**Six-axis collaborative robot arm with gripper**

**Who needs it and why**
- Small machine shops that load mills by hand. The arm stands on a cart beside the machine, works next to people without a fence, and moves between machines.

**Handling**
- 5 kg part in the gripper at 850 mm reach; everyday parts up to 2.5 kg all shift, without pause
- Oily round bar of 16 to 18 mm and flat blanks of 10 to 18 mm
- Every axis turns 360° each way, at 180°/s
- Repeatability ±0.1 mm

**Safety**
- ISO 10218-1 and ISO/TS 15066
- With power lost or the emergency stop pressed, every axis holds its load, after no more than 2° of free movement from rest
- A stop or a lost air supply must not drop the part

**Size and mass**
- At most 22 kg with gripper
- Base and its socket within 120 mm of the base axis

**Environment**
- Oil mist, splashes and chips: IP54

**Must fit**
- Cart: four M8 on a 132 mm circle and two 8 mm pins, 120 mm apart on a line 10 mm from the centre
- Tool face to ISO 9409-1-50-4-M6, so that other tools fit
- Existing control box: 48 V, 10 A at most, two-wire serial bus; it contains the emergency stop. Typical draw 200 W
- Shop air at 6 bar

**Volume and maker**
- 2,000 a year
- The maker is a precision machining and assembly shop. Its mill has no boring head for fits of 110 mm and above, and it has no heat treatment of its own.

---

## What 5 kg at full stretch asks

The links are 425 and 392.25 mm long. The fingers grip 186 mm beyond the tool face, so at full stretch the part hangs 425 + 392.25 + √(94.65² + 268.3²) = 1,102 mm from the shoulder. The part alone asks 5 × 9.81 × 1.10 = 54 N m; with arm and gripper I estimate 115 N m. Wrist 1 carries 49 N × 0.285 m = 14 N m from the part and 16.3 N m in all.

## Choosing the layout

| Question | Option | Result |
|---|---|---|
| Joints | one size for all | three heavy wrists, about 2.5 kg more each, add some 62 N m at the shoulder: 177 N m, above the gear's 150 |
| | six sizes | six sets of tools, each for 2,000 a year |
| | **two sizes, three of each** | 6,000 of each piece a year, light wrists |
| Reducer | planetary, 3 arcmin play | 0.7 mm at 850 mm, against ±0.1 |
| | **strain wave, 101:1** | no tooth play to speak of, and a hollow middle |
| Links | in one plane | the forearm meets the upper arm early |
| | **side by side** | axes 120.5 mm apart leave 40 mm between the tubes |
| Screwing links together | flange outside the barrel | M4 washers alone add 16 mm to the 116 mm diameter |
| | screws from inside | the gear blocks the way |
| | **keyholes, screws in a groove** | flush barrel, reached with a spanner |

## One joint, built twice

From the output inward come flange, gear with crossed roller bearing, bearing plate, frameless motor, brake, drive board, output encoder and cap. Gear, motor and brake sit round a hollow shaft.

| N m at the joint | Shoulder | Wrist 1 | Wrist 2 |
|---|---|---|---|
| Needed, 5 kg stretched | 115 | 16.3 | 14.7 |
| Gear, rated / peak | 108 / 150 | 11 / 28 | 11 / 28 |
| Motor × 101, before losses | 152 / 232 | 26 / 51 | 26 / 51 |
| Brake slips at | 142 | 25 | 25 |

The gear sets the limit. The base axis is vertical and lifts nothing. At 180°/s the motors turn at 30 × 101 = 3,030 rpm, and they are rated for 3,500.

The large gear's Ø110 seat is beyond our boring head. It is turned in one pass with the gear's shoulder and the stator's seat. Only its last 10 mm are a tight pilot; the rest is relieved by 0.2 mm a side. The large ports' Ø111 recesses have to be turned too, in a clamping of their own.

## Holding when the power goes

On linings 31 mm across, a friction brake's magnet would have to lift the full clamping spring, 127 N. Instead, a two-armed steel star is gripped on the motor shaft between dry linings, and a spring lifts a pin into its path. The solenoid only has to beat that 0.79 N spring with 1.2 N, and then holds on (48 × 0.15)² / 72 = 0.7 W.

The star slips at 127 × 0.4 × 2 × 13.8 mm = 1.4 N m, or 142 N m at the joint. That is above the load and below the gear's peak only at a friction of 0.4 × 115 / 142 = 0.32 to 0.42. Dry linings stray further, so each clutch needs its spring shimmed to a measured slip; the shims aren't in the model yet. Two arms let the joint turn at most 180 / 101 = 1.8° before one meets the pin.

## Seams and links

In a large seam, ten M4 at 3 N m clamp with about 3,750 N each: 10 × 3,750 × 0.15 × 0.05 m = 280 N m by friction. The heads stand in the port, the flange drops over them and twists by 9°. A stretched rubber ring covers the groove, and runs on PTFE where the seam turns.

The upper tube is Ø86 × 3. At 150 N m it sees 10 MPa in its bored mouth; 5 kg bend it by about 0.2 mm at the part. The tube ends are bonded in a jig that keeps the joint axes parallel. A knurled land on each lap bites into the bare tube and carries the earth across the glue.

## Gripping oily stock

Shop air allows a bought gripper with two Ø25 pistons: 590 N, less 15 % in the wedge, is 250 N a jaw. At a friction of 0.3 that holds 150 N on a flat blank, where 5 kg ask 49 N at rest and an estimated 72 N in the fastest swing of one axis. The facings open from 8 to 20 mm, and a 120° vee seats round bar. The valve stays where it was switched and a check valve keeps the pressure.

## Pieces and processes

| Pieces | Material | Process, and what it asks |
|---|---|---|
| Housings, elbow bend | aluminium A356 | gravity die cast round a sand core; the foundry treats them to T6, as threads are cut straight into them |
| Base, outlet, tool flange, tube ends, bearing plates, cable tubes, adapter, finger blocks | aluminium 6061-T6 | turned or milled |
| Upper and forearm tubes | aluminium 6063-T6 | drawn tube, mouths bored for the laps |
| Output flanges; fingers | aluminium 7075-T6 | turned; laser cut |
| Motor shafts, brake pins | 42CrMo4 | turned from pre-hardened bar; shaft seats ground |
| Brake stars; pressure washers | spring steel; stainless 304 | stamped flat, stars from hardened strip |
| Brake springs | spring steel | coiled |
| Encoder brackets | aluminium 5052-H32 | stamped and bent |
| Caps | PC-ABS | injection moulded, 2 mm wall, screw pockets drafted 1.5° |
| Flat rings, finger facings | NBR | moulded |
| Gaskets; slide rings | foam; PTFE | die cut; turned |
| Drive and tool boards | FR4 | reflow soldered |

Gears, motors, bearings, encoders, solenoids, connectors and gripper are bought.

## Wires inside, air outside

One power pair and one data pair run from board to board through each joint's cable tube, and are tied before every plug. They are laid untwisted at mid-travel. The air hose stays outside: ties and clips hold it, and each loop between two holds takes the whole travel of the joints it passes.

The stop acts in two ways. Loss of 48 V lets a voltage monitor on each board cut the drives, and a missing run telegram does the same through a second processor.

## Building and opening it

Gear, shaft, bearing plate and rotor are built as a cartridge and slid into the housing from the output end. Brake, board and encoder bracket follow from the cap end. The arm then grows upward from the base, seam by seam, and its wires are laid as it grows. The flat rings, slipped on before each seam is joined, are stretched into place, and caps, gripper and hose follow. For service the cap comes off with three or four screws. A changed board needs its joint's zero set again, because the board keeps the count of turns.

## Check against the brief

- **5 kg at 850 mm:** met for short lifts. With the tool pointing down, its face reaches 817 + 95 = 912 mm. At full stretch 5 kg exceed the rated torque of shoulder and wrists 1 and 2, but not the peak; only 35 N m remain at the shoulder to accelerate.
- **2.5 kg all shift:** met at rest: up to 3 kg, every joint holds within its rated torque. With 2.5 kg at full stretch, wrist 1 has only 1.7 N m of it left for accelerating; that and heat over a shift are to be tested.
- **Bar and blanks:** sizes met: bar of 15 to 19 mm, blanks of 9 to 19 mm. Under about 11 mm the jaws reach their stops before full grip; an estimated 70 N remains on a 9 mm blank, under the swing's 72 N; on a 10 mm one, half way to full grip, it is about (70 + 150) / 2 = 110 N. Thin, heavy blanks are to be tested, and so is the friction of 0.3 on oily stock.
- **360° each way:** missed at elbow and shoulder. Folded flat, wrist 1 would lie 33 mm from the shoulder's axis, inside the base joint's housing; about 165° is usable. The upper arm meets the cart's top, 89 mm below the shoulder's axis. Is that range enough for the buyer's mills? Base and wrists turn fully with the gripper held clear. There are no hard stops: software limits protect the wires. Near the ends of travel the hose bends on 11 to 14 mm where 18 is advised, and the power pairs twist up to a third too much. Jobs that wind fully every cycle will wear both. Both need more free length, to be worked out.
- **180°/s:** met by the motors' speed rating at light load, with no one near. Beside people, 0.25 m/s leaves 0.25 / 1.10 = 0.23 rad/s, or 13°/s, at full stretch: missed. Lifting 5 kg at full stretch takes 115 × 3.14 = 361 W before losses, and 361 / 0.7 = 516 W with the gear's usual 30 %, above the supply's 480 W: missed. Would the buyer accept a slower lift there, and that pace beside people?
- **±0.1 mm:** to be tested. One step of the 19-bit encoder is 0.013 mm at full stretch.
- **ISO 10218-1 and ISO/TS 15066:** missed, by the jaws' force; to be tested once that is cured. Contact is sensed from motor current and two encoders a joint, without torque sensors. Shoulder, elbow and wrist 1 together can swing the stretched part at 3.14 × (1.10 + 0.68 + 0.285) = 6.5 m/s, where 5 kg pull with 5 × 3.14² × (0.425 + 4 × 0.392 + 9 × 0.285) = 225 N, above the grip's 150 N. So the second processors hold arm and part to 0.25 m/s. By ISO/TS 15066, half the arm and 5 kg, 19.2 / 2 + 5 = 14.6 kg, then strike a shin, reckoned as 75 kg behind 60 N/mm, with 0.25 × √(60,000 × 14.6 × 75 / 89.6) = 214 N, under its 260 N. Pinching allows only 130 N there and isn't shown: sensing threshold and run-on have to be worked out, as has the performance level of stop and speed limit. Where a scanner on the cart finds no one near, they instead hold the pull on the jaws, weight included, to 100 N, a limit to be reset once the 110 N estimated for a 10 mm blank is measured. The jaws' 250 N exceed a finger's 140 N, so they may close only where guards keep hands out. Bar and blanks stand out on both sides of the fingers, so these guards can't sit on the gripper: they have to be worked out for the buyer's rack and mill.
- **Hold within 2°:** missed. Once the pin is up, 1.8° is the most, but the joint also drops while the pin rises, and the star can slip after the catch, by 115 × 1.8 / (142 − 115) = 7.7° at the shoulder with 5 kg at full stretch, and still by 88 × 1.8 / (142 − 88) = 2.9° with 2.5 kg. A relay on each drive board must brake the falling motor through resistors, still to be worked out. A catch at full speed puts an estimated 950 MPa into the large star's 1,400 MPa strip; to be tested.
- **Part kept on a stop or air loss:** to be tested. The valves keep the jaws shut, but leakage and the jolt of a full-speed catch are open.
- **22 kg:** met, 19.2 kg, of which the gripper's 0.8 is an estimate.
- **120 mm round the base axis:** met, 106.5 mm to the socket's nose.
- **IP54:** to be tested, as is the caps' PC-ABS in cutting oil.
- **Cart, tool face and air at 6 bar:** met: M8 on 2 × 66 = 132 mm, pins 2 × 60 = 120 mm apart and 10 mm off centre; M6 on 50 mm; 250 N a jaw at 6 bar.
- **48 V, 10 A, two-wire bus, 200 W typical:** supply and bus share the base connector's four pins. 200 W draws 4.2 A; typical draw to be tested. The stop also needs a 2.2 Ω braking resistor and a run telegram from the control box: does the buyer's have them?
- **2,000 a year:** the processes suit it; not costed.

Motor resistors, clutch shims, jaw guards, the cart's scanner and the longer hose and power pairs hold up the release; the model that follows doesn't have them yet.

design.py (build123d, millimetres) builds the pieces and their assembly, and ends with product, the parts list, where each made piece names the folder of its shop programs. Its other words: bodies: what moves as one, the first standing still; joins: how the copies of a body hold; joints: a tree, each at 0 in the pose drawn; stops: copies that meet at the end of a range; couples: gears, screws, belts and cables; springs: their two ends; order: each copy with the way it comes from, and how far; show: about six seconds of the product at work; stands: false if it is held, hung or bolted down; mounted: what a wall, door or bench holds; yearly: how many are made in a year; spec: the ratings, loads, sizes and flows of such a product; drives: what moves each axis; tools: tool points with their payload; unit: two parts of one bought reducer or screw; harnesses: wires and cables with their ends, holds and runs, cut to length. Part 1 of 3:

FILE: design.py
"""Six-axis collaborative arm, 5 kg at 850 mm, with a pneumatic two-finger gripper.

A joint's pieces share one frame: the origin where the joint's axis crosses its port's axis, +Z toward the cap, +X out of the port.
A seam's frame lies on its mating face, with +Z from the tapped port toward the keyhole flange.
"""

from functools import cache
from math import atan2, cos, degrees, radians, sin, sqrt, tan
from types import SimpleNamespace as Sizes

from build123d import *


# ---------------------------------------------------------------- axes
SHOULDER_HEIGHT = 89.2
UPPER_ARM = 425
FOREARM = 392.25
WRIST_OFFSET = 109.15
WRIST_STEP = 94.65
TOOL_FACE = 82.3
AXES = ("base", "shoulder", "elbow", "wrist 1", "wrist 2", "wrist 3")
POSE = (170, -30, 123, 102, 112, -90)
TRAVEL = 360  # each way; each drive board keeps its count of whole turns in flash, and the zero is set anew when a board is changed
SPEED = 180
RATIO = 101  # 200 teeth on the fixed flexspline, 202 on the circular spline
PAYLOAD = 5

# ---------------------------------------------------------------- fits and threads
LEAD = 0.4  # lead-in chamfer
PILOT = 0.03  # radial play of a spigot
SLIP = 0.01  # radial play of a hub that is pushed on by hand, and of the pilots that centre the gear
BOND = 0.04  # glue line
PRESS = 0.02  # radial interference of a turned press fit
SEAT = 0.005  # radial interference of a pressed bearing seat, and radial play of a sliding one
SQUEEZE = 0.35  # of a rubber lip on its seat
LIP_GAP = 0.1  # a port's lip stays off the flange, so that the screws clamp the floor
POINT = tan(radians(20))  # height of a 140 degree drill point over its radius
THREADS = {  # ISO 261 coarse threads, ISO 273 clearance holes, ISO 4762 heads
    2: Sizes(pitch=0.4, core=1.6, clear=2.4, head=3.8, key=1.5, sink=4.2),
    3: Sizes(pitch=0.5, core=2.5, clear=3.4, head=5.5, key=2.5, sink=6),
    4: Sizes(pitch=0.7, core=3.3, clear=4.5, head=7, key=3, sink=8),
    6: Sizes(pitch=1, core=5, clear=6.6, head=10, key=5, sink=11),
    8: Sizes(pitch=1.25, head=13, key=6),
    12: Sizes(pitch=1.5, core=10.5),  # fine, for the connector
}
RUN_OUT = 1.7  # pitches drilled below a tap
# Screws in the joints, at the seams and in the gripper go in with medium-strength thread locker.


class Seam(Sizes):
    """Hexagon screws stand in a port, drop through keyholes in a flange and lock with a twist; a flat ring covers their heads."""

    step = 0.8  # the flat ring's seat on the flange's side of the spanner gap
    seat_deep = 0.9
    band_cover = 0.6  # of the flat ring as moulded, over its seats
    band_play = 0.5  # it lies against the flange's rim, and stays this far off the step that turns past it
    stretch = 1.03  # seat over moulded bore: 110.9 goes on 114.2, and 71.1 on 73.2

    def __init__(self, **sizes):
        super().__init__(**sizes)
        self.seat_r = self.r - self.seat_deep
        self.bearing_face = self.rim + self.step
        self.first = 180 / self.count
        self.bore_r = self.bolt_r - self.m - 1


LARGE_SEAM = Seam(r=58, rim=2.2, band=6.8, spigot_r=55.5, spigot=2, bolt_r=50, count=10, m=4, tap=7.3, key_d=8.5, twist=9)
BEND_SEAM = Seam(r=44, rim=2.2, band=6.8, spigot_r=41.5, spigot=2, bolt_r=36, count=8, m=4, tap=7.3, key_d=8.5, twist=13)
SMALL_SEAM = Seam(r=37.5, rim=1.7, band=5.8, spigot_r=35.5, spigot=4, bolt_r=31, count=8, m=3, tap=6, key_d=6.8, twist=12)
SEAM_SCREW = 12
SEAM_HEADS = {3: Sizes(flats=5.5, height=2, washer_d=6, washer=0.5), 4: Sizes(flats=7, height=2.8, washer_d=8, washer=0.8)}
RETAINER = Sizes(m=2, length=6, face_r=37, spot_d=4.5, tap=5.3)

# ---------------------------------------------------------------- what all joints share above the deck that carries brake and boards
STAR = Sizes(seat=5.2, lining=0.8, friction=0.4, thickness=1.2, washer=0.8, spring=3, face=3.5, play=0.1)
SHAFT_FLAT = Sizes(deep=0.6, at=180, run_out=0.3)  # drives the pressure washer and the code wheel
PIN = Sizes(play=0.08, collar_from=2.8, collar_to=5.3, collar_d=10, stem_d=3, top=14, stroke=3, reach=2)
SPRING = Sizes(wire=0.3, outer=5.8, coils=3.5, free=8.4)  # 0.79 N released, 0.37 N engaged
# The solenoid's 12 V coil pulls in on 48 V for 30 ms, and then holds on a duty of 15 %, with 0.7 W.
SOLENOID = Sizes(deep=9, wide=12, high=18, frame=1, foot=5, rod_d=2.5, core_d=4, core=6, screws=8.4, newtons=1.2, ohms=72, duty=0.15)
STANDOFF = Sizes(flats=5, m=3, thread=6, lower=20, middle=10, upper=16)  # locked, at 0.8 N m; the cap screws go in dry at 0.4 N m and cannot turn them
BOARD = 1.6
BRACKET = Sizes(thickness=1.5, arm=8.5, ring=6, corner=1.5, bend=1.5, pad_wide=19, pad_deep=12, tab_wide=19, tab=4.5)
BRACKET_PIN = Sizes(d=4, long=40, deep=6, lobe=7, corner=1, board_hole=4.3)  # clocks the bracket, and with it the output encoder's zero, on the deck
GUARD = Sizes(gap=0.5, neck=6, drop=4, wide=15, below=1.5, window=4, window_high=7, tie_below=5)  # the bracket's tongue between wires and brake star
TIE_MOUNT = Sizes(long=6, wide=5, high=4, tunnel=3, bar=1.2, gap=1.6, stand=13, hole=3.2, barb=0.35, out=12, apart=8, foot=10)
READHEAD = Sizes(deep=8, wide=16, high=4, screws=11, screw=8, gap=0.5)
CODE_WHEEL = Sizes(top=17, hub=3.6, hub_wall=2.5, disc=0.8, screw=3, screw_z=14.9)
CODE_READER = Sizes(deep=4, wide=5, high=1.6)
TUBE_BEARING = Sizes(section=3, width=4, flange=0.8)  # F6701 and F6703
MAGNET_RING = Sizes(section=7, high=4.4, track=1.4, hub=5, screw_z=2.9, flat=0.3, flat_long=3)  # carries no torque: its set screw is only snug, and comes out for a change of board
TUBE_BUSH = Sizes(skirt=2.2, wall=0.8, lip=0.8, barb=0.3, groove=1, slit=0.5)  # the wires' edge guard
FOOT = Sizes(thickness=2, flange=5.5, screws=3.3, count=4, m=2, screw=5, flat_at=15)  # the cable tube's flange and its screws, outward from the tube's wall
FOOT_BUSH = Sizes(long=4, wall=0.6, flange=0.8, round=1.2)  # the wires' edge guard at the output end
# The cap's bead laps over a spigot of the housing all round, so that a push on the cap goes into the housing and not into the standoffs
CAP = Sizes(wall=2, proud=0.3, bead=1.3, bead_top=4, crown_from=1.8, pocket_d=6.6, floor=1.8, boss_d=9.4, draft=1.5, screw=6, washer=0.5,
            step=0.4, lap=2, gap=0.4, skirt=0.15, pad=0.4, pad_wide=19, pad_below=11, rib=0.8, rib_wide=2, gate=3)
GASKET = Sizes(thickness=3, seat=2.15, width=3.1, inset=0.1, shift=0.5)  # closed-cell foam inside the cap's skirt, squeezed by a third
WAVE = Sizes(count=4, play=0.3, bite=0.15)  # wave springs: waves a turn, room round the shaft or in the bore, and how far each end is drawn into its seat
CLOCK_PIN = Sizes(d=3, long=8, hole=5, free_d=3.1)  # sets the angle of gear and bearing plate in a housing, where it has play as the rim centres them, and of the gripper on its adapter


class Joint(Sizes):
    """One size of joint. The gear has the sizes of a hat-type strain wave unit."""

    slide = 1.5  # length of the slide ring
    slide_wall = 0.8
    lip = 2  # the stator's stop, under the deck
    sleeve = 4  # wall round the stator where the wires pass
    plate_lip = 5  # from the rear bearing to the housing's shoulder
    preload_room = 2
    hub_floor = 3.5  # the output flange, under the front bearing
    pilot = 2.5  # height of the output flange's rim round the circular spline
    relief = 0.15  # of the shaft behind the rear bearing's seat

    def __init__(self, **sizes):
        super().__init__(**sizes)
        seam = self.seam
        self.r = seam.r
        self.room_r = self.r - self.wall
        self.rim_r = self.r - CAP.step
        self.face = -self.out - seam.spigot
        self.spline = -self.out + seam.bearing_face
        self.neck = -self.out + seam.rim + seam.band
        self.end = self.neck - self.slide
        self.race = self.spline + self.spline_w
        self.brim = self.race + self.race_w
        self.plate = self.brim + self.brim_w
        self.shoulder = self.plate + self.plate_w
        self.stack = self.deck - self.lip - self.stack_w
        self.rear = self.shoulder - self.plate_lip - self.bearing.width
        self.collar = self.race + self.cam_hub
        self.cam = self.race - self.cam_w  # the cam lies wholly under the teeth
        self.front = self.cam - 0.5 - self.bearing.width
        self.hub = self.front - self.hub_floor
        self.shaft_r = self.bearing.bore_r - 0.5
        self.flat_r = self.shaft_r - SHAFT_FLAT.deep
        self.shaft_top = self.deck + CODE_WHEEL.top - CODE_WHEEL.disc
        self.star = self.deck + STAR.seat + STAR.lining
        self.washer = self.star + STAR.thickness + STAR.lining
        self.clip = self.washer + STAR.washer + STAR.spring
        self.guard = self.stator_r + self.sleeve + GUARD.gap
        self.board = self.deck + STANDOFF.lower
        self.bracket = self.board + BOARD + STANDOFF.middle
        self.bracket_top = self.bracket + BRACKET.thickness
        self.boss = self.bracket_top + STANDOFF.upper
        self.magnet = self.bracket_top + TUBE_BEARING.flange
        self.tube_foot = self.hub - FOOT.thickness
        self.tube_top = self.magnet + MAGNET_RING.high + LIP_GAP + TUBE_BUSH.skirt
        self.bush = self.tube_top - TUBE_BUSH.skirt
        self.read_r = self.tube_r + MAGNET_RING.section + READHEAD.gap + READHEAD.deep / 2


LARGE = Joint(
    name="Large", seam=LARGE_SEAM, out=70, port=65, wall=4, flank=24, crotch=2, deck=11,
    rim_z=39, slant=19, cap_top=69, cap_r=53.5, cap_round=7, dome=3,
    gear_size=25, gear_r=55, spline_w=10, race_w=20.7, brim_w=3.3, plate_w=4, spline_r=42.5, race_r=44.5, flex_r=31.5,
    gear_bolt_r=51, gear_count=12, gear_screw=35, gear_tap=8.2, flange_bolt_r=38.5, flange_count=16, flange_screw=20, flange_sink=0, m=4,
    bearing=Sizes(name=6805, bore_r=12.5, r=18.5, width=7, inner_r=14.4), hub_r=24,
    cam_w=8.5, cam_hub=0, cam_seat_r=14, collar_r=22, collar_w=3.5, waist_r=14, shaft_bore_r=9.5,  # the cam is solid to 45.2 across, and is screwed
    clutch=Sizes(strip=0.4, wide=2.5, turns=3, free=5.9, newtons=127),  # the star slips at 1.4 N m, 142 N m at the joint
    preload=Sizes(strip=0.5, wide=2.5, turns=2, free=4.5, newtons=160),  # against the wave generator's thrust of 120 N
    clip_w=1.2, clip_deep=0.55, cap_pads=(), dowel_at=233,
    stator_r=42.5, stack_w=32, winding=4.5, gap_r=26, tube_r=8.5, tube_bore_r=7,
    motor=Sizes(torque=1.5, amps=10, peak=2.3, wire="1 mm2 silicone", wire_d=2.5, channel=10, plug=20),  # 15.3 A at the peak; 39 V induced at full speed
    star_arm=10, star_ring=17.5, star_root=20, pin_d=5, pin_guide=19,  # caught at full speed, an arm strikes with 920 N: 950 MPa in the star, 550 in the pin
    pin_r=46, pin_at=165, post_r=48, posts=(45, 135, 225, 315), read_at=225, wheel_r=24, board_r=52.5, board_flat=40,
    sockets=dict(J1=(31, -21), J2=(38, 83), J3=(32, 19), J4=(38, 103), J5=(36.5, 270), J6=(46, 148), J7=(30, 180), J8=(38, 64)),
)
SMALL = Joint(
    name="Small", seam=SMALL_SEAM, out=48, port=WRIST_STEP - 48, wall=3.2, flank=15, crotch=2, deck=1,
    rim_z=24, slant=21, cap_top=57, cap_r=35.3, cap_round=7, dome=1,
    gear_size=14, gear_r=35, spline_w=7, race_w=14.1, brim_w=2.4, plate_w=3, spline_r=25, race_r=26.5, flex_r=18,
    gear_bolt_r=32, gear_count=8, gear_screw=25, gear_tap=6.5, flange_bolt_r=22, flange_count=8, flange_screw=16, flange_sink=3.2, m=3,
    bearing=Sizes(name=6803, bore_r=8.5, r=13, width=5, inner_r=9.95), hub_r=14,
    cam_w=5.5, cam_hub=1.5, cam_seat_r=8.5, collar_r=11, collar_w=2.5, waist_r=9.5, shaft_bore_r=6.5,  # solid only to 25.1, which leaves no room for screws: keyed
    clutch=Sizes(strip=0.2, wide=1.8, turns=3, free=5.5, newtons=32),  # the star slips at 0.25 N m, 25 N m at the joint
    preload=Sizes(strip=0.3, wide=2, turns=2, free=3.8, newtons=60),  # against 40 N
    clip_w=1, clip_deep=0.4, cap_pads=(147, 213), dowel_at=168,
    stator_r=25, stack_w=14, winding=3.3, gap_r=15, tube_r=6, tube_bore_r=5,
    motor=Sizes(torque=0.26, amps=2, peak=0.5, wire="AWG22 silicone", wire_d=1.7, channel=8, plug=14),  # 3.9 A; 34 V
    star_arm=7, star_ring=12.5, star_root=10, pin_d=4, pin_guide=15,  # 480 N: 650 and 570 MPa
    pin_r=28, pin_at=148, post_r=29.5, posts=(60, 180, 300), read_at=180, wheel_r=18, board_r=33.3, board_flat=25,
    sockets=dict(J1=(20, -27), J2=(26.5, 81), J3=(20, 25), J4=(27, 102), J5=(21.5, 266), J6=(28, 121), J7=(26.5, 223)),
)
# Sockets by radius and angle: J1 and J2 power, J3 and J4 data, toward the port and the cable tube; J5 motor, J6 brake, J7 output encoder, J8 fused power
JOINTS = (LARGE, LARGE, LARGE, SMALL, SMALL, SMALL)
GEAR_PILOT = Sizes(long=10, relief=0.2)  # the large gear's seat, turned to H7: it centres bearing plate, brim and the rim of the outer race
CAM_SCREW = Sizes(count=4, bolt_r=18, m=3, long=10, sink=3.2)
CAM_KEY = Sizes(wide=2, long=6, deep=1, play=0.1)  # DIN 6885 A, under the cam's long axis; it bears 60 N at the motor's peak
NOTCH = Sizes(play=2.5, deep=4.5, corner=1.5)  # the motor leads' way past the drive board

# ---------------------------------------------------------------- base, tubes, bend, tool flange, gripper
BASE = Sizes(r=74.5, high=SHOULDER_HEIGHT - LARGE.out, rim=7, cone_top=15, cone_r=60, floor=3, bolt_r=66, bolt_d=8.5, m=8, screw=20, pocket=15, pocket_flare=50,
             pocket_flank=22, dowel_d=8, dowel_deep=6, dowel_x=10, dowel_y=60, flat=59.5, wire_d=8, wire_z=9, mount_x=32, mounts=11)
EARTH = Sizes(m=4, long=10, x=12, y=-26, lug_at=28, ring=0.8)  # stud for the earth lead, pressed into the base's floor
OUTLET = Sizes(long=32, wide=44, foot=0.5, high=23, corner=4, screws=32, screw_z=5.5, screw=20, grip=14, tap=7.2, m=12, socket_tap=12,
               socket_z=14, socket_bore=26, wire_bore=13, cord=1.5, seat_d=11, seat=1.15)
UPPER_TUBE = Sizes(r=43, wall=3)
FORE_TUBE = Sizes(r=37.5, wall=2)
# Both ends of a tube are bonded in one jig, whose pins stand in the keyholes and so keep the joints' axes parallel.
# Laps and mouths are masked from the anodising, and a knurled land at the root of each lap bites into the tube: it carries the earth across the glue line.
TUBE_END = Sizes(ring=2, lap=28, glue=0.12, mouth=0.2, land=4, bite=0.04, lap_wall=2.5, root_wall=3, upper_flare=13, fore_flare=8, blend=10, collar=5)
BEND = Sizes(face=LARGE.port + WRIST_STEP - WRIST_OFFSET, exit=63, collar=3, wall=4, ring=13, sections=7)
TOOL = Sizes(spigot_r=31.5, spigot=6.5, recess_r=15.75, recess=6, bolt_r=25, m=6, tap=9, pin_d=6, pin_deep=6.5, edge=1,  # ISO 9409-1-50-4-M6
             floor=-69.5, socket_z=-61.5, flat=35, flat_wide=14, socket_m=8, socket_core=7, board_r=26, spacer=2, screws=43, screw=8, screw_tap=5.2,
             sockets=dict(J2=(20, 140), J4=(21, 220), J5=(4, 0)), tie_r=7, tie_d=2.8, tie_holes=5.6)
ADAPTER = Sizes(high=22, spigot=4, grip=8.5, screw=16, dowel=12, seat_r=9, seat=2.5, tap=9.2, pin_x=20)
# The gripper stands shut. Two pistons give 590 N, and the wedge loses 15 %
GRIPPER = Sizes(wide=60, deep=36, corner=3, high=40, foot=8, screws=50, screw=16, stroke=6, gap=1, piston=25, newtons=250,
                cover=(-8, 24), cover_size=(30, 22), seam=0.6, plugs=(17, 31), plug_d=8, air=(-16, 20), air_drop=40, air_turn=75, air_socket=12)
GUIDE = Sizes(high=18, long=46, track=4.3, slot=7, neck=4.5, slot_z=6, neck_z=13, lift=0.7, jaw_top=24, grooves=20, groove_d=3,
              sleeves=40, sleeve_d=8, sleeve=3)  # the jaws' roller guides, and the centring sleeves between their housing and the body
GLAND = Sizes(at=(16, 14), flats=10, nut=4, d=9, tip_d=6, long=20)
BLOCK = Sizes(high=26, screws=24, grip=7, screw=12, play=0.2, finger_screws=(7, 18), finger_grip=12, finger_screw=20)
# The hose is held on every link but wrist 1's, and a loop between two holds takes the whole travel of the joints that it passes.
HOSE = Sizes(d=6, inlet=(-60, 105, 5), heading=-30, base=605, shoulder=700, upper=158, elbow=680, arch=285, fore=167, wrists=860, tool=525)
TIE = Sizes(wide=4.8, thick=1.2, head=6, upper=((158, -50), (287, 45)), fore=((179, -20), (325, 75)))  # along the link, and the eye's angle round it
HOSE_CLIP = Sizes(foot=28, corner=1.5, pad=1.5, eye=6.5, web=5,  # each by its angle round a barrel, its place along it, and the hose's angle across it
                  shoulder=(95, -5, 70), forearm=(-20, 100, 70), wrist=(-85, 0, -95))
# Along a finger from its tang's end, and outward from its shank's inner face. Gripping bends the shank with 90 MPa at the block.
FINGER = Sizes(thickness=12, wide=10, waist=7, neck=70, head=77, long=116, recess=6.5, head_wide=22, nose=8, nose_wide=12, corner=2)
# Oily, at a friction of 0.3, the facings hold 150 N on a flat blank and 170 N along a round one, 70 and 130 N on the thinnest; 5 kg ask 49 N at rest and 72 N in the fastest swing.
FACING = Sizes(thickness=3, long=28, corner=2)  # rubber on the fingers
PRISM = Sizes(wide=12, angle=120)  # across each finger and its facing: it takes bar of 15 to 19 mm by its form, and the flats blanks of 9 to 19 mm


# ================================================================ sketches and cutters
def profile(points):
    """A half section through (radius, z), to be revolved about Z."""
    with BuildSketch(Plane.XZ) as section:
        Polygon(*points, align=None)
    return section.sketch


def hoop(inner, outer, z0, z1):
    return profile([(inner, z0), (outer, z0), (outer, z1), (inner, z1)])


def polar(r, angle, z=0):
    return Rot(0, 0, angle) * Pos(r, 0, z)


def circle_of(r, count, z=0):
    """Evenly spaced places, half a step off the X axis."""
    return [polar(r, (k + 0.5) * 360 / count, z) for k in range(count)]


FLIP = Rot(180, 0, 0)
RADIAL = Rot(0, 90, 0)


def flipped(places):
    return [place * FLIP for place in places]


def drilled_depth(m, tap):
    return tap + RUN_OUT * THREADS[m].pitch


@cache
def tapped(m, tap):
    """A blind tapped hole down from the origin."""
    core, deep = THREADS[m].core / 2, drilled_depth(m, tap)
    with BuildPart() as hole:
        revolve(profile([(0, 0), (m / 2, 0), (m / 2, -tap), (core, -tap), (core, -deep), (0, -deep - core * POINT)]), Axis.Z)
    return hole.part


@cache
def drilled(d, deep, point=0):
    """A plain hole down from the origin."""
    with BuildPart() as hole:
        revolve(profile([(0, 0), (d / 2, 0), (d / 2, -deep), (0, -deep - d / 2 * point)]), Axis.Z)
    return hole.part


def placed(shape, places):
    return [place * shape for place in places]


# ================================================================ places within a joint
def port_seam(x):
    return Plane((x, 0, 0), x_dir=(0, 0, 1), z_dir=(1, 0, 0)).location


def seam_holes(seam):
    return circle_of(seam.bolt_r, seam.count, -seam.spigot)


def retainer_place(r=RETAINER.face_r):
    return Pos(r, 0, -SMALL_SEAM.spigot / 2) * RADIAL


def gear_holes(j, z):
    return circle_of(j.gear_bolt_r, j.gear_count, z)


def flange_holes(j, z):
    return circle_of(j.flange_bolt_r, j.flange_count, z)


def clock_place(j, z):
    return polar(j.gear_bolt_r - 1, 180, z)


def cam_holes(z):
    return circle_of(CAM_SCREW.bolt_r, CAM_SCREW.count, z)


def key_place(j):
    """The middle of the keyway's floor, with X along the shaft; on the side of its flat."""
    return polar(j.cam_seat_r - CAM_KEY.deep, SHAFT_FLAT.at, (j.front + j.bearing.width + j.collar) / 2) * RADIAL


def foot_holes(j, z):
    return circle_of(j.tube_r + FOOT.screws, FOOT.count, z)


def tube_holes(j, z):
    """The same holes, as the cable tube has them: its flat lies on X."""
    return [Rot(0, 0, -FOOT.flat_at) * place for place in foot_holes(j, z)]


def posts(j, z):
    return [polar(j.post_r, angle, z) for angle in j.posts]


def pin_place(j, z):
    return polar(j.pin_r, j.pin_at, z)


def dowel_place(j, z):
    return polar(j.post_r, j.dowel_at, z)


def pair(place, apart):
    return [place * Pos(0, side * apart / 2, 0) for side in (-1, 1)]


def solenoid_holes(j, z):
    return pair(pin_place(j, z), SOLENOID.screws)


def readhead_place(j, z):
    return polar(j.read_r, j.read_at, z)


def reader_place(j):
    return polar(j.wheel_r - CODE_READER.deep + 1, 180, j.board)


def mount_places(j, z):
    """The tie mounts for the power pair and the data pair, between their sockets and the cable tube."""
    return pair(polar(j.tube_r + TIE_MOUNT.out, 90, z), TIE_MOUNT.apart)


def rim_plane(j, lift=0):
    return Plane(Pos(0, 0, j.rim_z + lift) * Rot(0, -j.slant, 0))


def rim_section(j, r, lift=0):
    """Where the slanted rim cuts a cylinder of radius r."""
    with BuildSketch(rim_plane(j, lift)) as section:
        Ellipse(r / cos(radians(j.slant)), r)
    return section.sketch


# ================================================================ seams
def port_recess(seam):
    """The pilot recess of a port, with its lead-in and the gap over its lip."""
    r = seam.spigot_r
    with BuildPart() as recess:
        revolve(profile([(0, -seam.spigot), (r, -seam.spigot), (r, -LIP_GAP - LEAD), (r + LEAD, -LIP_GAP), (seam.r + 1, -LIP_GAP), (seam.r + 1, 1), (0, 1)]), Axis.Z)
    return recess.part


def port_cutters(seam, place):
    cutters = [port_recess(seam), *placed(tapped(seam.m, seam.tap), seam_holes(seam))]
    if seam is SMALL_SEAM:
        cutters += [retainer_place() * drilled(THREADS[RETAINER.m].clear, 3), retainer_place() * FLIP * drilled(RETAINER.spot_d, 2)]
    return [place * cutter for cutter in cutters]


def keyholes(seam):
    with BuildPart() as cutter:
        with BuildSketch(Plane.XY.offset(-seam.spigot)):
            for k in range(seam.count):
                angle = seam.first + k * 360 / seam.count
                rest, entry = (polar(seam.bolt_r, angle + turn).position for turn in (0, seam.twist))
                SlotCenterPoint((rest + entry) / 2, rest, THREADS[seam.m].clear)
                with Locations(entry):
                    Circle(seam.key_d / 2)
        extrude(amount=seam.spigot + seam.bearing_face)
    return cutter.part


def flange_edge(seam, z=0):
    """Spigot, bright rim and the flat ring's seat, from the spigot's end upward."""
    r = seam.spigot_r - PILOT
    edge = [(r - LEAD, -seam.spigot), (r, LEAD - seam.spigot), (r, 0), (seam.r, 0), (seam.r, seam.rim), (seam.seat_r, seam.rim), (seam.seat_r, seam.bearing_face)]
    return [(radius, z + height) for radius, height in edge]


def flat_ring(seam):
    """At its moulded size, and so drawn into the seats that stretch it. Its rib lies in the spanner gap and keeps the slide ring on its seat."""
    inner, outer = seam.seat_r / seam.stretch, seam.seat_r + seam.band_cover
    rib_r, rib_top, top = inner - Joint.slide_wall, seam.band - Joint.slide - LIP_GAP, seam.band - seam.band_play
    rib = [(inner, rib_top), (rib_r, rib_top), (rib_r, seam.step + LEAD), (inner, seam.step + LIP_GAP)]
    with BuildPart() as ring:
        revolve(profile([(inner, 0), (outer, 0), (outer, top), (inner, top), *rib]), Axis.Z)
    return ring.part


def slide_ring_outline(j):
    inner, outer = j.seam.seat_r - j.slide_wall - 2 * PRESS, j.seam.seat_r - PILOT
    return [(inner, j.end), (outer, j.end), (outer, j.neck), (inner, j.neck)]


def slide_ring(j):
    with BuildPart() as ring:
        revolve(profile(slide_ring_outline(j)), Axis.Z)
    return ring.part


# ================================================================ housing and cap
def tee(j, bottom, top, reach):
    """Barrel and port of one diameter, joined by a blend that is broad on the flanks and tight in the crotches."""
    r, far = j.r, 2 * (j.r + j.crotch) - j.flank
    with BuildPart() as barrel:
        with BuildSketch(Plane.XY.offset(bottom)):
            Circle(r)
        extrude(amount=top - bottom)
        extrude(profile([(0, -j.flank), (2 * r, -far), (2 * r, far), (0, j.flank)]), 2 * r, both=True, mode=Mode.SUBTRACT)
    with BuildPart() as port:
        with BuildSketch(Plane.YZ):
            Circle(r)
        extrude(amount=reach)
        extrude(profile([(j.flank, 0), (far, -2 * r), (far, 2 * r)]), 2 * r, both=True, mode=Mode.INTERSECT)
    skin = [*barrel.faces().filter_by(GeomType.CYLINDER), *barrel.faces().filter_by(Plane.XY), *port.faces().filter_by(GeomType.CYLINDER), *port.faces().filter_by(Plane.YZ)]
    quarter = (1, sqrt(0.5), 1)
    rows = ((0, r, j.flank), (r, r, j.crotch), (r, 0, j.crotch))
    for side in (1, -1):
        for way in (1, -1):
            net = [[(x, side * y, way * (x + blend)), (x, side * y, way * x), (x + blend, side * y, way * x)] for x, y, blend in rows]
            skin.append(Face.make_bezier_surface(net, [[u * v for u in quarter] for v in quarter]))
        tip, ends = (j.flank, side * r, 0), [(0, side * r, way * j.flank) for way in (1, -1)]
        skin.append(Face(Wire([Edge.make_line(*ends), *(Edge.make_tangent_arc(tip, (-1, 0, 0), end) for end in ends)])))
    return Solid(Shell(skin)).fix()


def port_room(j, reach):
    """The cored way from the port, past the stator's sleeve, up to the drive board."""
    inner, ring = j.room_r - 0.5, j.port - j.seam.spigot - j.seam.tap - j.wall
    ledge, sleeve = j.shoulder + j.gear_tap + j.wall + 1, j.stator_r + j.sleeve
    with BuildPart() as seats:
        revolve(hoop(0, j.r - 0.3, j.end, j.deck), Axis.Z)
        extrude(profile([(j.r, ledge), (j.r, j.deck + 1), (sleeve, j.deck + 1), (sleeve, ledge + j.wall)]), j.r, both=True, mode=Mode.SUBTRACT)
    with BuildPart() as room:
        with BuildSketch():
            Polygon((0, 0), (reach, 0), (reach, j.seam.bore_r), (ring, j.seam.bore_r), (ring - j.wall, inner), (0, inner), align=None)
        revolve(axis=Axis.X)
        add(seats.part, mode=Mode.SUBTRACT)
    return room.part


def lead_channel(j):
    """Inner and outer end of the channel in the deck that takes the motor leads out under the brake star."""
    return [polar(r - j.motor.channel / 2, j.sockets["J5"][1], j.deck).position for r in (j.stator_r - 2, j.room_r - 0.5)]


def housing_outside(j, stock=0):
    """The tee, and on its slanted end the spigot for the cap."""
    with BuildPart() as body:
        add(tee(j, j.end - stock, j.cap_top, j.port + stock))
        split(bisect_by=rim_plane(j, -CAP.lap - CAP.gap), keep=Keep.BOTTOM)
        revolve(hoop(0, j.rim_r, j.deck, j.cap_top), Axis.Z)
        split(bisect_by=rim_plane(j, stock), keep=Keep.BOTTOM)
    return body.part


def housing_seats(j):
    """From the output end: the gear's seat, its shoulder, and the stator's seat as far as its stop."""
    gear = [(j.gear_r + LEAD, j.end), (j.gear_r, j.end + LEAD), (j.gear_r, j.shoulder)]
    if j is LARGE:
        r, clear_r, pilot = j.gear_r + SLIP, j.gear_r + GEAR_PILOT.relief, j.shoulder - GEAR_PILOT.long
        gear = [(clear_r + LEAD, j.end), (clear_r, j.end + LEAD), (clear_r, pilot - 1), (r, pilot), (r, j.shoulder)]
    return [*gear, (j.stator_r + LEAD, j.shoulder), (j.stator_r, j.shoulder + LEAD), (j.stator_r, j.deck - j.lip), (j.stator_r - 1, j.deck - j.lip)]


def housing(j):
    step_r = j.seam.seat_r - j.slide_wall
    bores = [(0, j.end), *housing_seats(j), (j.stator_r - 1, j.deck), (j.room_r, j.deck), (j.room_r, j.cap_top), (0, j.cap_top)]
    with BuildPart() as body:
        add(housing_outside(j))
        revolve(profile(bores), Axis.Z, mode=Mode.SUBTRACT)
        add(port_room(j, j.port), mode=Mode.SUBTRACT)
        revolve(hoop(step_r, j.r + 1, j.end, j.neck), Axis.Z, mode=Mode.SUBTRACT)
        add(placed(tapped(j.m, j.gear_tap), flipped(gear_holes(j, j.shoulder))), mode=Mode.SUBTRACT)
        add(placed(tapped(STANDOFF.m, STANDOFF.thread + 1), posts(j, j.deck)), mode=Mode.SUBTRACT)
        add(pin_place(j, j.deck) * drilled(j.pin_d, j.pin_guide + 1, POINT), mode=Mode.SUBTRACT)
        add(clock_place(j, j.shoulder) * FLIP * drilled(CLOCK_PIN.free_d, CLOCK_PIN.hole, POINT), mode=Mode.SUBTRACT)
        add(dowel_place(j, j.deck) * drilled(BRACKET_PIN.d, BRACKET_PIN.deep + 1, POINT), mode=Mode.SUBTRACT)
        with BuildSketch(Plane.XY.offset(j.deck)):
            inner, outer = (Vector(end.X, end.Y) for end in lead_channel(j))
            SlotCenterPoint((inner + outer) / 2, outer, j.motor.channel)
        extrude(amount=-j.lip, mode=Mode.SUBTRACT)
        add(port_cutters(j.seam, port_seam(j.port)), mode=Mode.SUBTRACT)
    return body.part


def cap_body(j, wall=0, lift=CAP.crown_from):
    """The cap's crown from its slanted rim to its domed top; with a wall, the room inside it."""
    crown = j.cap_r**2 / (2 * j.dome)
    with BuildPart() as body:
        with BuildSketch(Plane.XY.offset(j.cap_top + 0.5 - wall), mode=Mode.PRIVATE) as top:
            Circle(j.cap_r - wall)
        loft([rim_section(j, j.r + CAP.proud - wall, lift), top.sketch])
        with BuildSketch(Plane.XZ):
            with BuildLine():
                arc = CenterArc((0, j.cap_top - crown), crown - wall, 90, -12)
                Polyline(arc @ 1, ((arc @ 1).X, 0), (0, 0), arc @ 0)
            make_face()
        revolve(axis=Axis.Z, mode=Mode.INTERSECT)
        fillet(body.faces().filter_by(GeomType.SPHERE).edges().sort_by(SortBy.LENGTH)[-1], j.cap_round - wall)
    return body.part


def cap_outside(j):
    with BuildPart() as body:
        if j.cap_pads:
            add(cap_body(j, -CAP.pad))
            with BuildSketch(*[Plane(polar(j.r, angle)) for angle in j.cap_pads]):
                Rectangle(CAP.pad_wide / 2, CAP.pad_wide)
            pads = extrude(amount=j.cap_top - CAP.pad_below, taper=CAP.draft, mode=Mode.PRIVATE) & body.part
            with BuildSketch(Plane(polar(j.r, 180))):  # rib from the bead up to the screw on the deep side
                Rectangle(CAP.pad_wide / 2, CAP.rib_wide + 1)
            add([pads, extrude(amount=j.boss, taper=0.6, mode=Mode.PRIVATE) & cap_body(j, -CAP.rib)], mode=Mode.REPLACE)
        add(cap_body(j))
        loft([rim_section(j, j.r + CAP.bead, -CAP.lap), rim_section(j, j.r + CAP.bead - CAP.proud, CAP.bead_top)])
        with Locations((LEAD - j.r - CAP.bead, 0, j.rim_z - CAP.lap - j.r * tan(radians(j.slant)))):  # flat on which the gate is trimmed
            Box(2 * LEAD, CAP.gate + 1, CAP.gate)
        split(bisect_by=rim_plane(j, -CAP.lap))
        with BuildSketch(*[Plane(place) for place in posts(j, j.boss + CAP.floor)]):
            SlotCenterPoint((CAP.pocket_d, 0), (0, 0), CAP.pocket_d)
        extrude(amount=j.cap_top - j.boss, taper=-CAP.draft, mode=Mode.SUBTRACT)
    return body.part


def cap_inside(j):
    with BuildPart() as room:
        add(cap_body(j, CAP.wall, lift=0))
        with BuildSketch(*[Plane(place) for place in posts(j, j.boss)]):
            SlotCenterPoint((CAP.boss_d / 2, 0), (0, 0), CAP.boss_d)
        extrude(amount=j.cap_top - j.boss, taper=-CAP.draft, mode=Mode.SUBTRACT)
        skirt = ((CAP.skirt + LEAD, -CAP.lap), (CAP.skirt, LEAD - CAP.lap), (CAP.skirt - LIP_GAP, GASKET.seat - LEAD), (CAP.skirt - LEAD, GASKET.seat))
        loft([rim_section(j, j.rim_r + play, lift) for play, lift in skirt], ruled=True)
        add(placed(drilled(THREADS[STANDOFF.m].clear, CAP.floor + 1), posts(j, j.boss + CAP.floor)))
    return room.part


def cap(j):
    with BuildPart() as shell:
        add(cap_outside(j))
        add(cap_inside(j), mode=Mode.SUBTRACT)
    return shell.part


def gasket_radii(j):
    """Long and short radius of the outer and of the inner edge."""
    return [(r / cos(radians(j.slant)), r) for r in (j.rim_r - GASKET.inset, j.rim_r - GASKET.inset - GASKET.width)]


def cap_gasket(j):
    outer, inner = gasket_radii(j)
    with BuildPart() as gasket:
        with BuildSketch():
            Ellipse(*outer)
            Ellipse(*inner, mode=Mode.SUBTRACT)
        extrude(amount=GASKET.thickness)
    return gasket.part


# ================================================================ a joint's made pieces
def output_flange_outline(j):
    """A rim centres the flange on the circular spline; the front bearing slides into its seat."""
    seat_r, tube_r, pilot_r, top = j.bearing.r + SEAT, j.tube_r + 0.5, j.spline_r + SLIP, j.spline + j.pilot
    rim = [(j.spline_r + 2, j.spline), (j.spline_r + 2, top), (pilot_r + LEAD, top), (pilot_r, top - LEAD), (pilot_r, j.spline)]
    return [(tube_r + LEAD, j.hub), (j.hub_r - j.face + j.hub, j.hub), (j.hub_r, j.face), *flange_edge(j.seam, -j.out), *rim, (seat_r + LEAD, j.spline), (seat_r, j.spline - LEAD),
            (seat_r, j.front), (seat_r - 1.5, j.front), (seat_r - 2, j.front - 0.5), (tube_r, j.front - 0.5), (tube_r, j.hub + LEAD)]


def output_flange(j):
    with BuildPart() as flange:
        revolve(profile(output_flange_outline(j)), Axis.Z)
        add(Pos(0, 0, -j.out) * keyholes(j.seam), mode=Mode.SUBTRACT)
        add(placed(drilled(THREADS[j.m].clear, j.spline - j.face), flange_holes(j, j.spline)), mode=Mode.SUBTRACT)
        add(placed(drilled(FOOT.m, j.hub_floor), foot_holes(j, j.front)), mode=Mode.SUBTRACT)
        if j.flange_sink:
            add(placed(drilled(THREADS[j.m].sink, j.flange_sink), flipped(flange_holes(j, j.face))), mode=Mode.SUBTRACT)
            add(Pos(0, 0, -j.out) * retainer_place(j.seam.spigot_r) * tapped(RETAINER.m, RETAINER.tap), mode=Mode.SUBTRACT)
    return flange.part


def bearing_plate_outline(j):
    r, seat_r, mouth, lip = j.gear_r - SLIP, j.bearing.r + SEAT, j.rear - 0.5, j.shoulder - j.plate_lip + j.preload_room
    return [(seat_r + LEAD, mouth), (seat_r + 3 - LEAD, mouth), (seat_r + 3, mouth + LEAD), (seat_r + 3, j.plate), (r, j.plate), (r, j.shoulder - LEAD), (r - LEAD, j.shoulder),
            (j.bearing.bore_r + 1, j.shoulder), (j.bearing.bore_r + 1, lip), (seat_r, lip), (seat_r, mouth + LEAD)]


def bearing_plate(j):
    with BuildPart() as plate:
        revolve(profile(bearing_plate_outline(j)), Axis.Z)
        add(placed(drilled(THREADS[j.m].clear, j.plate_w), gear_holes(j, j.shoulder)), mode=Mode.SUBTRACT)
        add(clock_place(j, j.shoulder) * drilled(CLOCK_PIN.d, j.plate_w), mode=Mode.SUBTRACT)
    return plate.part


def motor_shaft_outline(j, stock=0):
    """From the front bearing: cam seat, collar, rear bearing and its lead-in, rotor and brake, circlip groove, code wheel."""
    seat_r, cam_r, r = j.bearing.bore_r + SEAT + stock, j.cam_seat_r - SEAT + stock, j.shaft_r - BOND
    front, back, rear, land_r = j.front + j.bearing.width, j.collar + j.collar_w, j.rear + j.bearing.width, j.bearing.bore_r - j.relief
    groove_r, groove = j.shaft_r - j.clip_deep, (j.clip - 0.05, j.clip + j.clip_w)
    cam = [(seat_r, front), (cam_r, front), (cam_r, j.collar)] if j is LARGE else [(seat_r, j.collar)]
    return [(j.shaft_bore_r, j.front), (seat_r - LEAD, j.front), (seat_r, j.front + LEAD), *cam, (j.collar_r, j.collar),
            (j.collar_r, back), (j.waist_r, back), (j.waist_r, j.rear), (seat_r, j.rear), (seat_r, rear), (land_r, rear + 1), (land_r, j.stack), (r, j.stack),
            (r, groove[0]), (groove_r, groove[0]), (groove_r, groove[1]), (r, groove[1]), (r, j.shaft_top - LEAD), (r - LEAD, j.shaft_top), (j.shaft_bore_r, j.shaft_top)]


def motor_shaft(j):
    with BuildPart() as shaft:
        revolve(profile(motor_shaft_outline(j)), Axis.Z)
        if j is LARGE:
            add(placed(drilled(CAM_SCREW.m, j.collar_w), cam_holes(j.collar + j.collar_w)), mode=Mode.SUBTRACT)
        else:
            add(key_place(j) * make_cam_key(), mode=Mode.SUBTRACT)
        with Locations(polar(j.flat_r, SHAFT_FLAT.at, j.washer - SHAFT_FLAT.run_out)):
            Box(j.shaft_r, j.shaft_r, CODE_WHEEL.top, align=(Align.MIN, Align.CENTER, Align.MIN), mode=Mode.SUBTRACT)
    return shaft.part


def cable_tube_outline(j):
    """A spigot centres its flange on the output."""
    r, seat_r, collar_r, hub, seat = j.tube_r - SLIP, j.tube_r + 0.5 - PILOT, j.tube_r + FOOT.flange, j.hub, j.front - 0.5
    groove = [(r, j.bush), (r - TUBE_BUSH.barb, j.bush), (r - TUBE_BUSH.barb, j.bush + TUBE_BUSH.groove), (r, j.bush + TUBE_BUSH.groove)]
    return [(j.tube_bore_r + LEAD, j.tube_foot), (collar_r, j.tube_foot), (collar_r, hub), (seat_r, hub), (seat_r, seat - 1), (r, seat), *groove, (r, j.tube_top - LEAD),
            (r - LEAD / 2, j.tube_top), (j.tube_bore_r + LEAD, j.tube_top), (j.tube_bore_r, j.tube_top - LEAD), (j.tube_bore_r, j.tube_foot + LEAD)]


def tube_flat(j):
    """Where the magnet ring's set screw bears."""
    return Pos(j.tube_r - MAGNET_RING.flat, 0, j.magnet + MAGNET_RING.screw_z)


def cable_tube(j):
    with BuildPart() as tube:
        revolve(profile(cable_tube_outline(j)), Axis.Z)
        add(placed(drilled(THREADS[FOOT.m].clear, FOOT.thickness), tube_holes(j, j.hub)), mode=Mode.SUBTRACT)
        with Locations(tube_flat(j)):
            Box(j.tube_r, j.tube_r, MAGNET_RING.flat_long, align=(Align.MIN, Align.CENTER, Align.CENTER), mode=Mode.SUBTRACT)
    return tube.part


def brake_star(j):
    """Two arms, whose width follows the bending moment so that all of their length springs; more would only add to the blow. A joint turns 1.7 degrees from one to the next."""
    with BuildPart() as star:
        with BuildSketch():
            Circle(j.star_ring)
            Ellipse(j.pin_r - PIN.reach, j.star_arm / 2)
        extrude(amount=STAR.thickness)
        fillet([edge for edge in star.edges().filter_by(Axis.Z) if abs(edge.center().Y) > 0.1], j.star_root)
        Hole(j.shaft_r + STAR.play)
    return star.part


def pressure_washer_sketch(j):
    """Its bore has the shaft's flat, so that only the linings slip."""
    with BuildSketch() as bore:
        Circle(j.shaft_r + STAR.play)
        with Locations(polar(j.flat_r + STAR.play, SHAFT_FLAT.at)):
            Rectangle(j.shaft_r, j.shaft_r, align=(Align.MIN, Align.CENTER), mode=Mode.SUBTRACT)
    with BuildSketch() as washer:
        Circle(j.shaft_r + STAR.face)
        add(bore.sketch, mode=Mode.SUBTRACT)
    return washer.sketch


def pressure_washer(j):
    with BuildPart() as washer:
        extrude(pressure_washer_sketch(j), STAR.washer)
    return washer.part


def bracket_sketch(j):
    """Ring, arms, readhead pad, the tab for the tie mounts, the guard's neck as far as its bend, and the lobe for the pin."""
    ring_r, knee = j.tube_r + TUBE_BEARING.section + BRACKET.ring, j.guard - BRACKET.bend
    with BuildSketch() as bracket:
        Circle(ring_r)
        for post in posts(j, 0):
            SlotCenterPoint(post.position / 2, post.position, BRACKET.arm)
        with Locations(readhead_place(j, 0) * Pos(-2, 0)):
            Rectangle(BRACKET.pad_deep, BRACKET.pad_wide)
        Rectangle(BRACKET.tab_wide, j.tube_r + TIE_MOUNT.out + BRACKET.tab, align=(Align.CENTER, Align.MIN))
        Rectangle(knee, GUARD.neck, align=(Align.MIN, Align.CENTER))
        reach = j.read_r + BRACKET.pad_deep / 2 + 3
        fillet([v for v in bracket.vertices() if Vector(v).length < reach and v.X < knee - 0.1 and abs(v.Y) > 0.1], BRACKET.corner)
        with Locations(dowel_place(j, 0)):
            lobe = Circle(BRACKET_PIN.lobe / 2)
        fillet([v for v in bracket.vertices() if v.distance_to(lobe.edge()) < 0.01 and v.distance_to(lobe.edge() @ 0) > 0.01], BRACKET_PIN.corner)
    return bracket.sketch


def guard_sketch(j):
    """The tongue from its bend downward along X; the window leaves a bar on each side to tie a pair to."""
    top = j.bracket - BRACKET.bend
    long = top - j.deck + GUARD.below
    with BuildSketch() as guard:
        Rectangle(long, GUARD.neck, align=(Align.MIN, Align.CENTER))
        with Locations((GUARD.drop, 0)):
            Rectangle(long - GUARD.drop, GUARD.wide, align=(Align.MIN, Align.CENTER))
        fillet([v for v in guard.vertices() if v.X > 0.1], BRACKET.corner)
        with Locations((top - j.board + GUARD.tie_below, 0)):
            RectangleRounded(GUARD.window_high, GUARD.window, BRACKET.corner, mode=Mode.SUBTRACT)
    return guard.sketch


def encoder_bracket(j):
    thickness, bend = BRACKET.thickness, BRACKET.bend
    with BuildPart() as bracket:
        extrude(bracket_sketch(j), thickness)
        Hole(j.tube_r + TUBE_BEARING.section - SEAT)
        add(placed(drilled(THREADS[STANDOFF.m].clear, thickness), posts(j, thickness)), mode=Mode.SUBTRACT)
        add(dowel_place(j, thickness) * drilled(BRACKET_PIN.d, thickness), mode=Mode.SUBTRACT)
        add(placed(drilled(2.2, thickness), pair(readhead_place(j, thickness), READHEAD.screws)), mode=Mode.SUBTRACT)
        add(placed(drilled(TIE_MOUNT.hole, thickness), mount_places(j, thickness)), mode=Mode.SUBTRACT)
        revolve(bracket.faces().sort_by(Axis.X)[-1], Axis((j.guard - bend, 0, -bend), (0, 1, 0)), 90)
        extrude(Pos(j.guard, 0, -bend) * RADIAL * guard_sketch(j), thickness)
    return bracket.part


def board_sketch(j):
    with BuildSketch() as board:
        Circle(j.board_r)
        with Locations((j.board_flat + j.board_r, 0)):
            Rectangle(2 * j.board_r, 2 * j.board_r, mode=Mode.SUBTRACT)
        with Locations(polar(j.board_r, j.sockets["J5"][1])):
            RectangleRounded(2 * NOTCH.deep, 3 * j.motor.wire_d + NOTCH.play, NOTCH.corner, mode=Mode.SUBTRACT)
        Circle(j.tube_r + 1, mode=Mode.SUBTRACT)
    return board.sketch


def board_holes(j):
    """Places and diameters of a drive board's plain holes."""
    return [*((place, 3.2) for place in [*posts(j, BOARD), pin_place(j, BOARD)]), *((place, 2.2) for place in solenoid_holes(j, BOARD)),
            (dowel_place(j, BOARD), BRACKET_PIN.board_hole)]


def drive_board(j):
    with BuildPart() as board:
        extrude(board_sketch(j), BOARD)
        add([place * drilled(d, BOARD) for place, d in board_holes(j)], mode=Mode.SUBTRACT)
    return board.part


def brake_pin_outline(j):
    """The guided end, the collar that rises between the star's arms, and the stem that the plunger presses."""
    r, collar_r, stem_r, tip = (j.pin_d - PIN.play) / 2, PIN.collar_d / 2, PIN.stem_d / 2, -j.pin_guide
    return [(0, tip), (r - LEAD, tip), (r, tip + LEAD), (r, PIN.collar_from), (collar_r, PIN.collar_from), (collar_r, PIN.collar_to), (stem_r, PIN.collar_to),
            (stem_r, PIN.top - LEAD), (stem_r - LEAD, PIN.top), (0, PIN.top)]


def brake_pin(j):
    with BuildPart() as pin:
        revolve(profile(brake_pin_outline(j)), Axis.Z)
    return pin.part


def make_brake_spring():
    with BuildPart() as spring:
        revolve(hoop(SPRING.outer / 2 - SPRING.wire, SPRING.outer / 2, 0, PIN.collar_from), Axis.Z)
    return spring.part


def make_large_housing():
    return housing(LARGE)


def make_small_housing():
    return housing(SMALL)


def make_large_cap():
    return cap(LARGE)


def make_small_cap():
    return cap(SMALL)


def make_large_cap_gasket():
    return cap_gasket(LARGE)


def make_small_cap_gasket():
    return cap_gasket(SMALL)


def make_large_slide_ring():
    return slide_ring(LARGE)


def make_small_slide_ring():
    return slide_ring(SMALL)


def make_large_output_flange():
    return output_flange(LARGE)


def make_small_output_flange():
    return output_flange(SMALL)


def make_large_bearing_plate():
    return bearing_plate(LARGE)


def make_small_bearing_plate():
    return bearing_plate(SMALL)


def make_large_motor_shaft():
    return motor_shaft(LARGE)


def make_small_motor_shaft():
    return motor_shaft(SMALL)


def make_large_cable_tube():
    return cable_tube(LARGE)


def make_small_cable_tube():
    return cable_tube(SMALL)


def make_large_brake_star():
    return brake_star(LARGE)


def make_small_brake_star():
    return brake_star(SMALL)


def make_large_pressure_washer():
    return pressure_washer(LARGE)


def make_small_pressure_washer():
    return pressure_washer(SMALL)


def make_large_brake_pin():
    return brake_pin(LARGE)


def make_small_brake_pin():
    return brake_pin(SMALL)


def make_large_encoder_bracket():
    return encoder_bracket(LARGE)


def make_small_encoder_bracket():
    return encoder_bracket(SMALL)


def make_large_drive_board():
    return drive_board(LARGE)


def make_small_drive_board():
    return drive_board(SMALL)


def make_large_flat_ring():
    return flat_ring(LARGE_SEAM)


def make_bend_flat_ring():
    return flat_ring(BEND_SEAM)


def make_small_flat_ring():
    return flat_ring(SMALL_SEAM)

# ================================================================ base
def base_outline():
    seam, top = LARGE_SEAM, BASE.high - LIP_GAP
    floor = BASE.high - seam.spigot
    return [(0, 0), (BASE.r - LEAD, 0), (BASE.r, LEAD), (BASE.r, BASE.rim - 1), (BASE.r - 1.5, BASE.rim + 0.5), (BASE.cone_r, BASE.cone_top), (seam.r, BASE.cone_top), (seam.r, top),
            (seam.spigot_r + LEAD, top), (seam.spigot_r, top - LEAD), (seam.spigot_r, floor), (seam.bore_r, floor), (seam.bore_r, BASE.floor), (0, BASE.floor)]


BASE_BOLTS = circle_of(BASE.bolt_r, 4, BASE.rim)
BASE_DOWELS = flipped(pair(Pos(-BASE.dowel_x, 0, 0), 2 * BASE.dowel_y))
BASE_MOUNTS = pair(Pos(BASE.mount_x, 0, BASE.floor), BASE.mounts)
EARTH_STUD = Pos(EARTH.x, EARTH.y, BASE.floor)


def outlet_holes(x):
    return pair(Pos(x, 0, OUTLET.screw_z) * RADIAL, OUTLET.screws)


def wire_hole(x):
    return Pos(x, 0, BASE.wire_z) * RADIAL


def socket_hole(x):
    """High enough for a plug and fingers to clear the table."""
    return Pos(x, 0, OUTLET.socket_z) * RADIAL


def pocket_flank(side, inset=0):
    """Where a bolt pocket's flank leaves its round end, and a point on it beyond the rim; from the bolt, with X outward."""
    flank = Rot(0, 0, side * BASE.pocket_flare) * Pos(0, side * (BASE.pocket / 2 - inset))
    return flank.position, (flank * Pos(BASE.pocket_flank + inset, 0)).position


def make_base():
    with BuildPart() as base:
        revolve(profile(base_outline()), Axis.Z)
        with BuildSketch(*[Plane(place) for place in BASE_BOLTS]):
            Circle(BASE.pocket / 2)
            Polygon(*pocket_flank(-1), (BASE.pocket, 0), *pocket_flank(1)[::-1], align=None)
        extrude(amount=BASE.high, mode=Mode.SUBTRACT)
        with Locations((BASE.flat, 0, 0)):
            Box(BASE.r, OUTLET.wide + 0.4, 2 * BASE.high, align=(Align.MIN, Align.CENTER, Align.CENTER), mode=Mode.SUBTRACT)
        add(placed(drilled(BASE.bolt_d, BASE.rim), BASE_BOLTS), mode=Mode.SUBTRACT)
        add(placed(drilled(BASE.dowel_d, BASE.dowel_deep, POINT), BASE_DOWELS), mode=Mode.SUBTRACT)
        add(placed(tapped(LARGE_SEAM.m, LARGE_SEAM.tap), [Pos(0, 0, BASE.high) * place for place in seam_holes(LARGE_SEAM)]), mode=Mode.SUBTRACT)
        add(placed(tapped(4, OUTLET.tap), outlet_holes(BASE.flat)), mode=Mode.SUBTRACT)
        add(wire_hole(BASE.flat) * drilled(BASE.wire_d, BASE.flat / 2), mode=Mode.SUBTRACT)
        add(EARTH_STUD * drilled(EARTH.m, BASE.floor), mode=Mode.SUBTRACT)
    return base.part


def make_cable_outlet():
    with BuildPart() as outlet:
        with Locations((0, 0, OUTLET.foot)):
            Box(OUTLET.long, OUTLET.wide, OUTLET.high, align=(Align.MIN, Align.CENTER, Align.MIN))
        fillet(outlet.edges().filter_by(Axis.Z).group_by(Axis.X)[-1], OUTLET.corner)
        add(socket_hole(OUTLET.long) * tapped(OUTLET.m, OUTLET.socket_tap), mode=Mode.SUBTRACT)
        add(socket_hole(OUTLET.long) * drilled(THREADS[OUTLET.m].core, OUTLET.socket_bore, POINT), mode=Mode.SUBTRACT)
        add(wire_hole(0) * FLIP * drilled(BASE.wire_d, OUTLET.wire_bore), mode=Mode.SUBTRACT)
        add(wire_hole(0) * FLIP * drilled(OUTLET.seat_d, OUTLET.seat), mode=Mode.SUBTRACT)
        add(placed(drilled(THREADS[4].clear, OUTLET.long), outlet_holes(OUTLET.long)), mode=Mode.SUBTRACT)
        add(placed(drilled(THREADS[4].sink, OUTLET.long - OUTLET.grip), outlet_holes(OUTLET.long)), mode=Mode.SUBTRACT)
    return outlet.part


# ================================================================ tubes and bend
def end_length(seam, flare):
    return seam.rim + seam.band + TUBE_END.ring + (flare + TUBE_END.collar if flare else 0)


UPPER_END = end_length(LARGE_SEAM, TUBE_END.upper_flare)
ELBOW_END = end_length(BEND_SEAM, TUBE_END.fore_flare)
WRIST_END = end_length(SMALL_SEAM, 0)
UPPER_TUBE.long = UPPER_ARM - 2 * (LARGE.port + UPPER_END)
FORE_TUBE.long = FOREARM - BEND.exit - SMALL.port - ELBOW_END - WRIST_END


def mouth_r(tube):
    return tube.r - tube.wall + TUBE_END.mouth


def flare_foot(seam, tube, flare):
    """Where the flare's cone blends into the tube's diameter."""
    return tube.r, end_length(seam, flare) - TUBE_END.collar


def tube_end_outline(seam, tube, flare):
    """Keyhole flange, spanner groove, flare, the knurled land, and the lap that is bonded into the tube."""
    root_r, band_end, shoulder = seam.bore_r, seam.rim + seam.band, end_length(seam, flare)
    lap_r, top, bore_r = mouth_r(tube) - TUBE_END.glue, shoulder + TUBE_END.lap, root_r - TUBE_END.root_wall
    inner_r, land_r, land, groove_end = lap_r - TUBE_END.lap_wall, mouth_r(tube) + TUBE_END.bite, shoulder + TUBE_END.land, band_end - seam.band_play - seam.step
    cone = [(seam.r, band_end + TUBE_END.ring), flare_foot(seam, tube, flare)] if flare else []
    return [(bore_r, -seam.spigot), *flange_edge(seam), (root_r, seam.bearing_face), (root_r, groove_end), (seam.seat_r, groove_end), (seam.seat_r, band_end),
            (seam.r, band_end), *cone, (tube.r, shoulder), (land_r, shoulder), (land_r, land), (lap_r, land + 1), (lap_r, top - 1), (lap_r - LEAD, top), (inner_r, top),
            (inner_r, band_end + 2 + abs(inner_r - bore_r)), (bore_r, band_end + 2)]


def tube_end(seam, tube, flare):
    with BuildPart() as end:
        revolve(profile(tube_end_outline(seam, tube, flare)), Axis.Z)
        if flare:
            foot = flare_foot(seam, tube, flare)
            fillet(end.edges().sort_by_distance((foot[0], 0, foot[1])).filter_by(GeomType.CIRCLE)[0], TUBE_END.blend)
        add(keyholes(seam), mode=Mode.SUBTRACT)
        if seam is SMALL_SEAM:
            add(retainer_place(seam.spigot_r) * tapped(RETAINER.m, RETAINER.tap), mode=Mode.SUBTRACT)
    return end.part


def make_upper_tube_end():
    return tube_end(LARGE_SEAM, UPPER_TUBE, TUBE_END.upper_flare)


def make_forearm_flare():
    return tube_end(BEND_SEAM, FORE_TUBE, TUBE_END.fore_flare)


def make_forearm_end():
    return tube_end(SMALL_SEAM, FORE_TUBE, 0)


def arm_tube_outline(tube):
    """Both mouths are bored for the laps."""
    r, deep = mouth_r(tube), TUBE_END.lap + 1
    mouth = [(r + LEAD, 0), (r, LEAD), (r, deep), (tube.r - tube.wall, deep + 1)]
    return [(tube.r, 0), (tube.r, tube.long), *[(radius, tube.long - z) for radius, z in mouth], *mouth[::-1]]


def make_upper_tube():
    with BuildPart() as tube:
        revolve(profile(arm_tube_outline(UPPER_TUBE)), Axis.Z)
    return tube.part


def make_forearm_tube():
    with BuildPart() as tube:
        revolve(profile(arm_tube_outline(FORE_TUBE)), Axis.Z)
    return tube.part


def bend_sections(wall=0):
    """Circles that fan through a right angle about the inner corner, from the elbow's diameter to the forearm's."""
    x, z = BEND.exit - BEND.collar, BEND.face - BEND.collar
    sections = []
    for k in range(BEND.sections):
        turn = radians(90 * k / (BEND.sections - 1))
        inner, outer = (Vector(x - (x + side * LARGE_SEAM.r) * cos(turn), 0, z - (z + side * BEND_SEAM.r) * sin(turn)) for side in (-1, 1))
        with BuildSketch(Plane((inner + outer) / 2, x_dir=inner - outer, z_dir=(inner - outer).cross(Vector(0, 1, 0)))) as section:
            Circle((inner - outer).length / 2 - wall)
        sections.append(section.sketch)
    return sections


def bend_outside(stock=0):
    with BuildPart() as body:
        loft(bend_sections())
        revolve(hoop(0, LARGE_SEAM.r, BEND.face - BEND.collar, BEND.face + stock), Axis.Z)
        add(port_seam(BEND.exit + stock) * drilled(2 * BEND_SEAM.r, BEND.collar + stock))
    return body.part


def bend_room(reach=0):
    with BuildPart() as room:
        loft(bend_sections(BEND.wall))
        split(bisect_by=Plane.XY.offset(BEND.face - BEND.ring), keep=Keep.BOTTOM)
        split(bisect_by=Plane.YZ.offset(BEND.exit - BEND.ring), keep=Keep.BOTTOM)
        add(Pos(0, 0, BEND.face + reach) * drilled(2 * LARGE_SEAM.bore_r, BEND.ring + reach + 1))
        add(port_seam(BEND.exit + reach) * drilled(2 * BEND_SEAM.bore_r, BEND.ring + reach + 1))
    return room.part


def make_elbow_bend():
    with BuildPart() as bend:
        add(bend_outside())
        add(bend_room(), mode=Mode.SUBTRACT)
        add(port_cutters(LARGE_SEAM, Pos(0, 0, BEND.face)), mode=Mode.SUBTRACT)
        add(port_cutters(BEND_SEAM, port_seam(BEND.exit)), mode=Mode.SUBTRACT)
    return bend.part


# ================================================================ tool flange
TOOL_SEAM = Pos(0, 0, -SMALL.out)
TOOL_BOLTS = flipped(circle_of(TOOL.bolt_r, 4, -TOOL_FACE))
TOOL_PIN = Pos(TOOL.bolt_r, 0, -TOOL_FACE) * FLIP
TOOL_SOCKET = Pos(TOOL.flat, 0, TOOL.socket_z) * RADIAL


def tool_board_holes(z):
    return pair(Pos(0, 0, z), TOOL.screws)


def tool_tie(ref, z):
    """Where a pair is tied to the tool board, in front of its socket."""
    return polar(TOOL.tie_r, TOOL.sockets[ref][1], z)


def tool_tie_holes(z):
    return [hole for ref in ("J2", "J4") for hole in pair(tool_tie(ref, z), TOOL.tie_holes)]
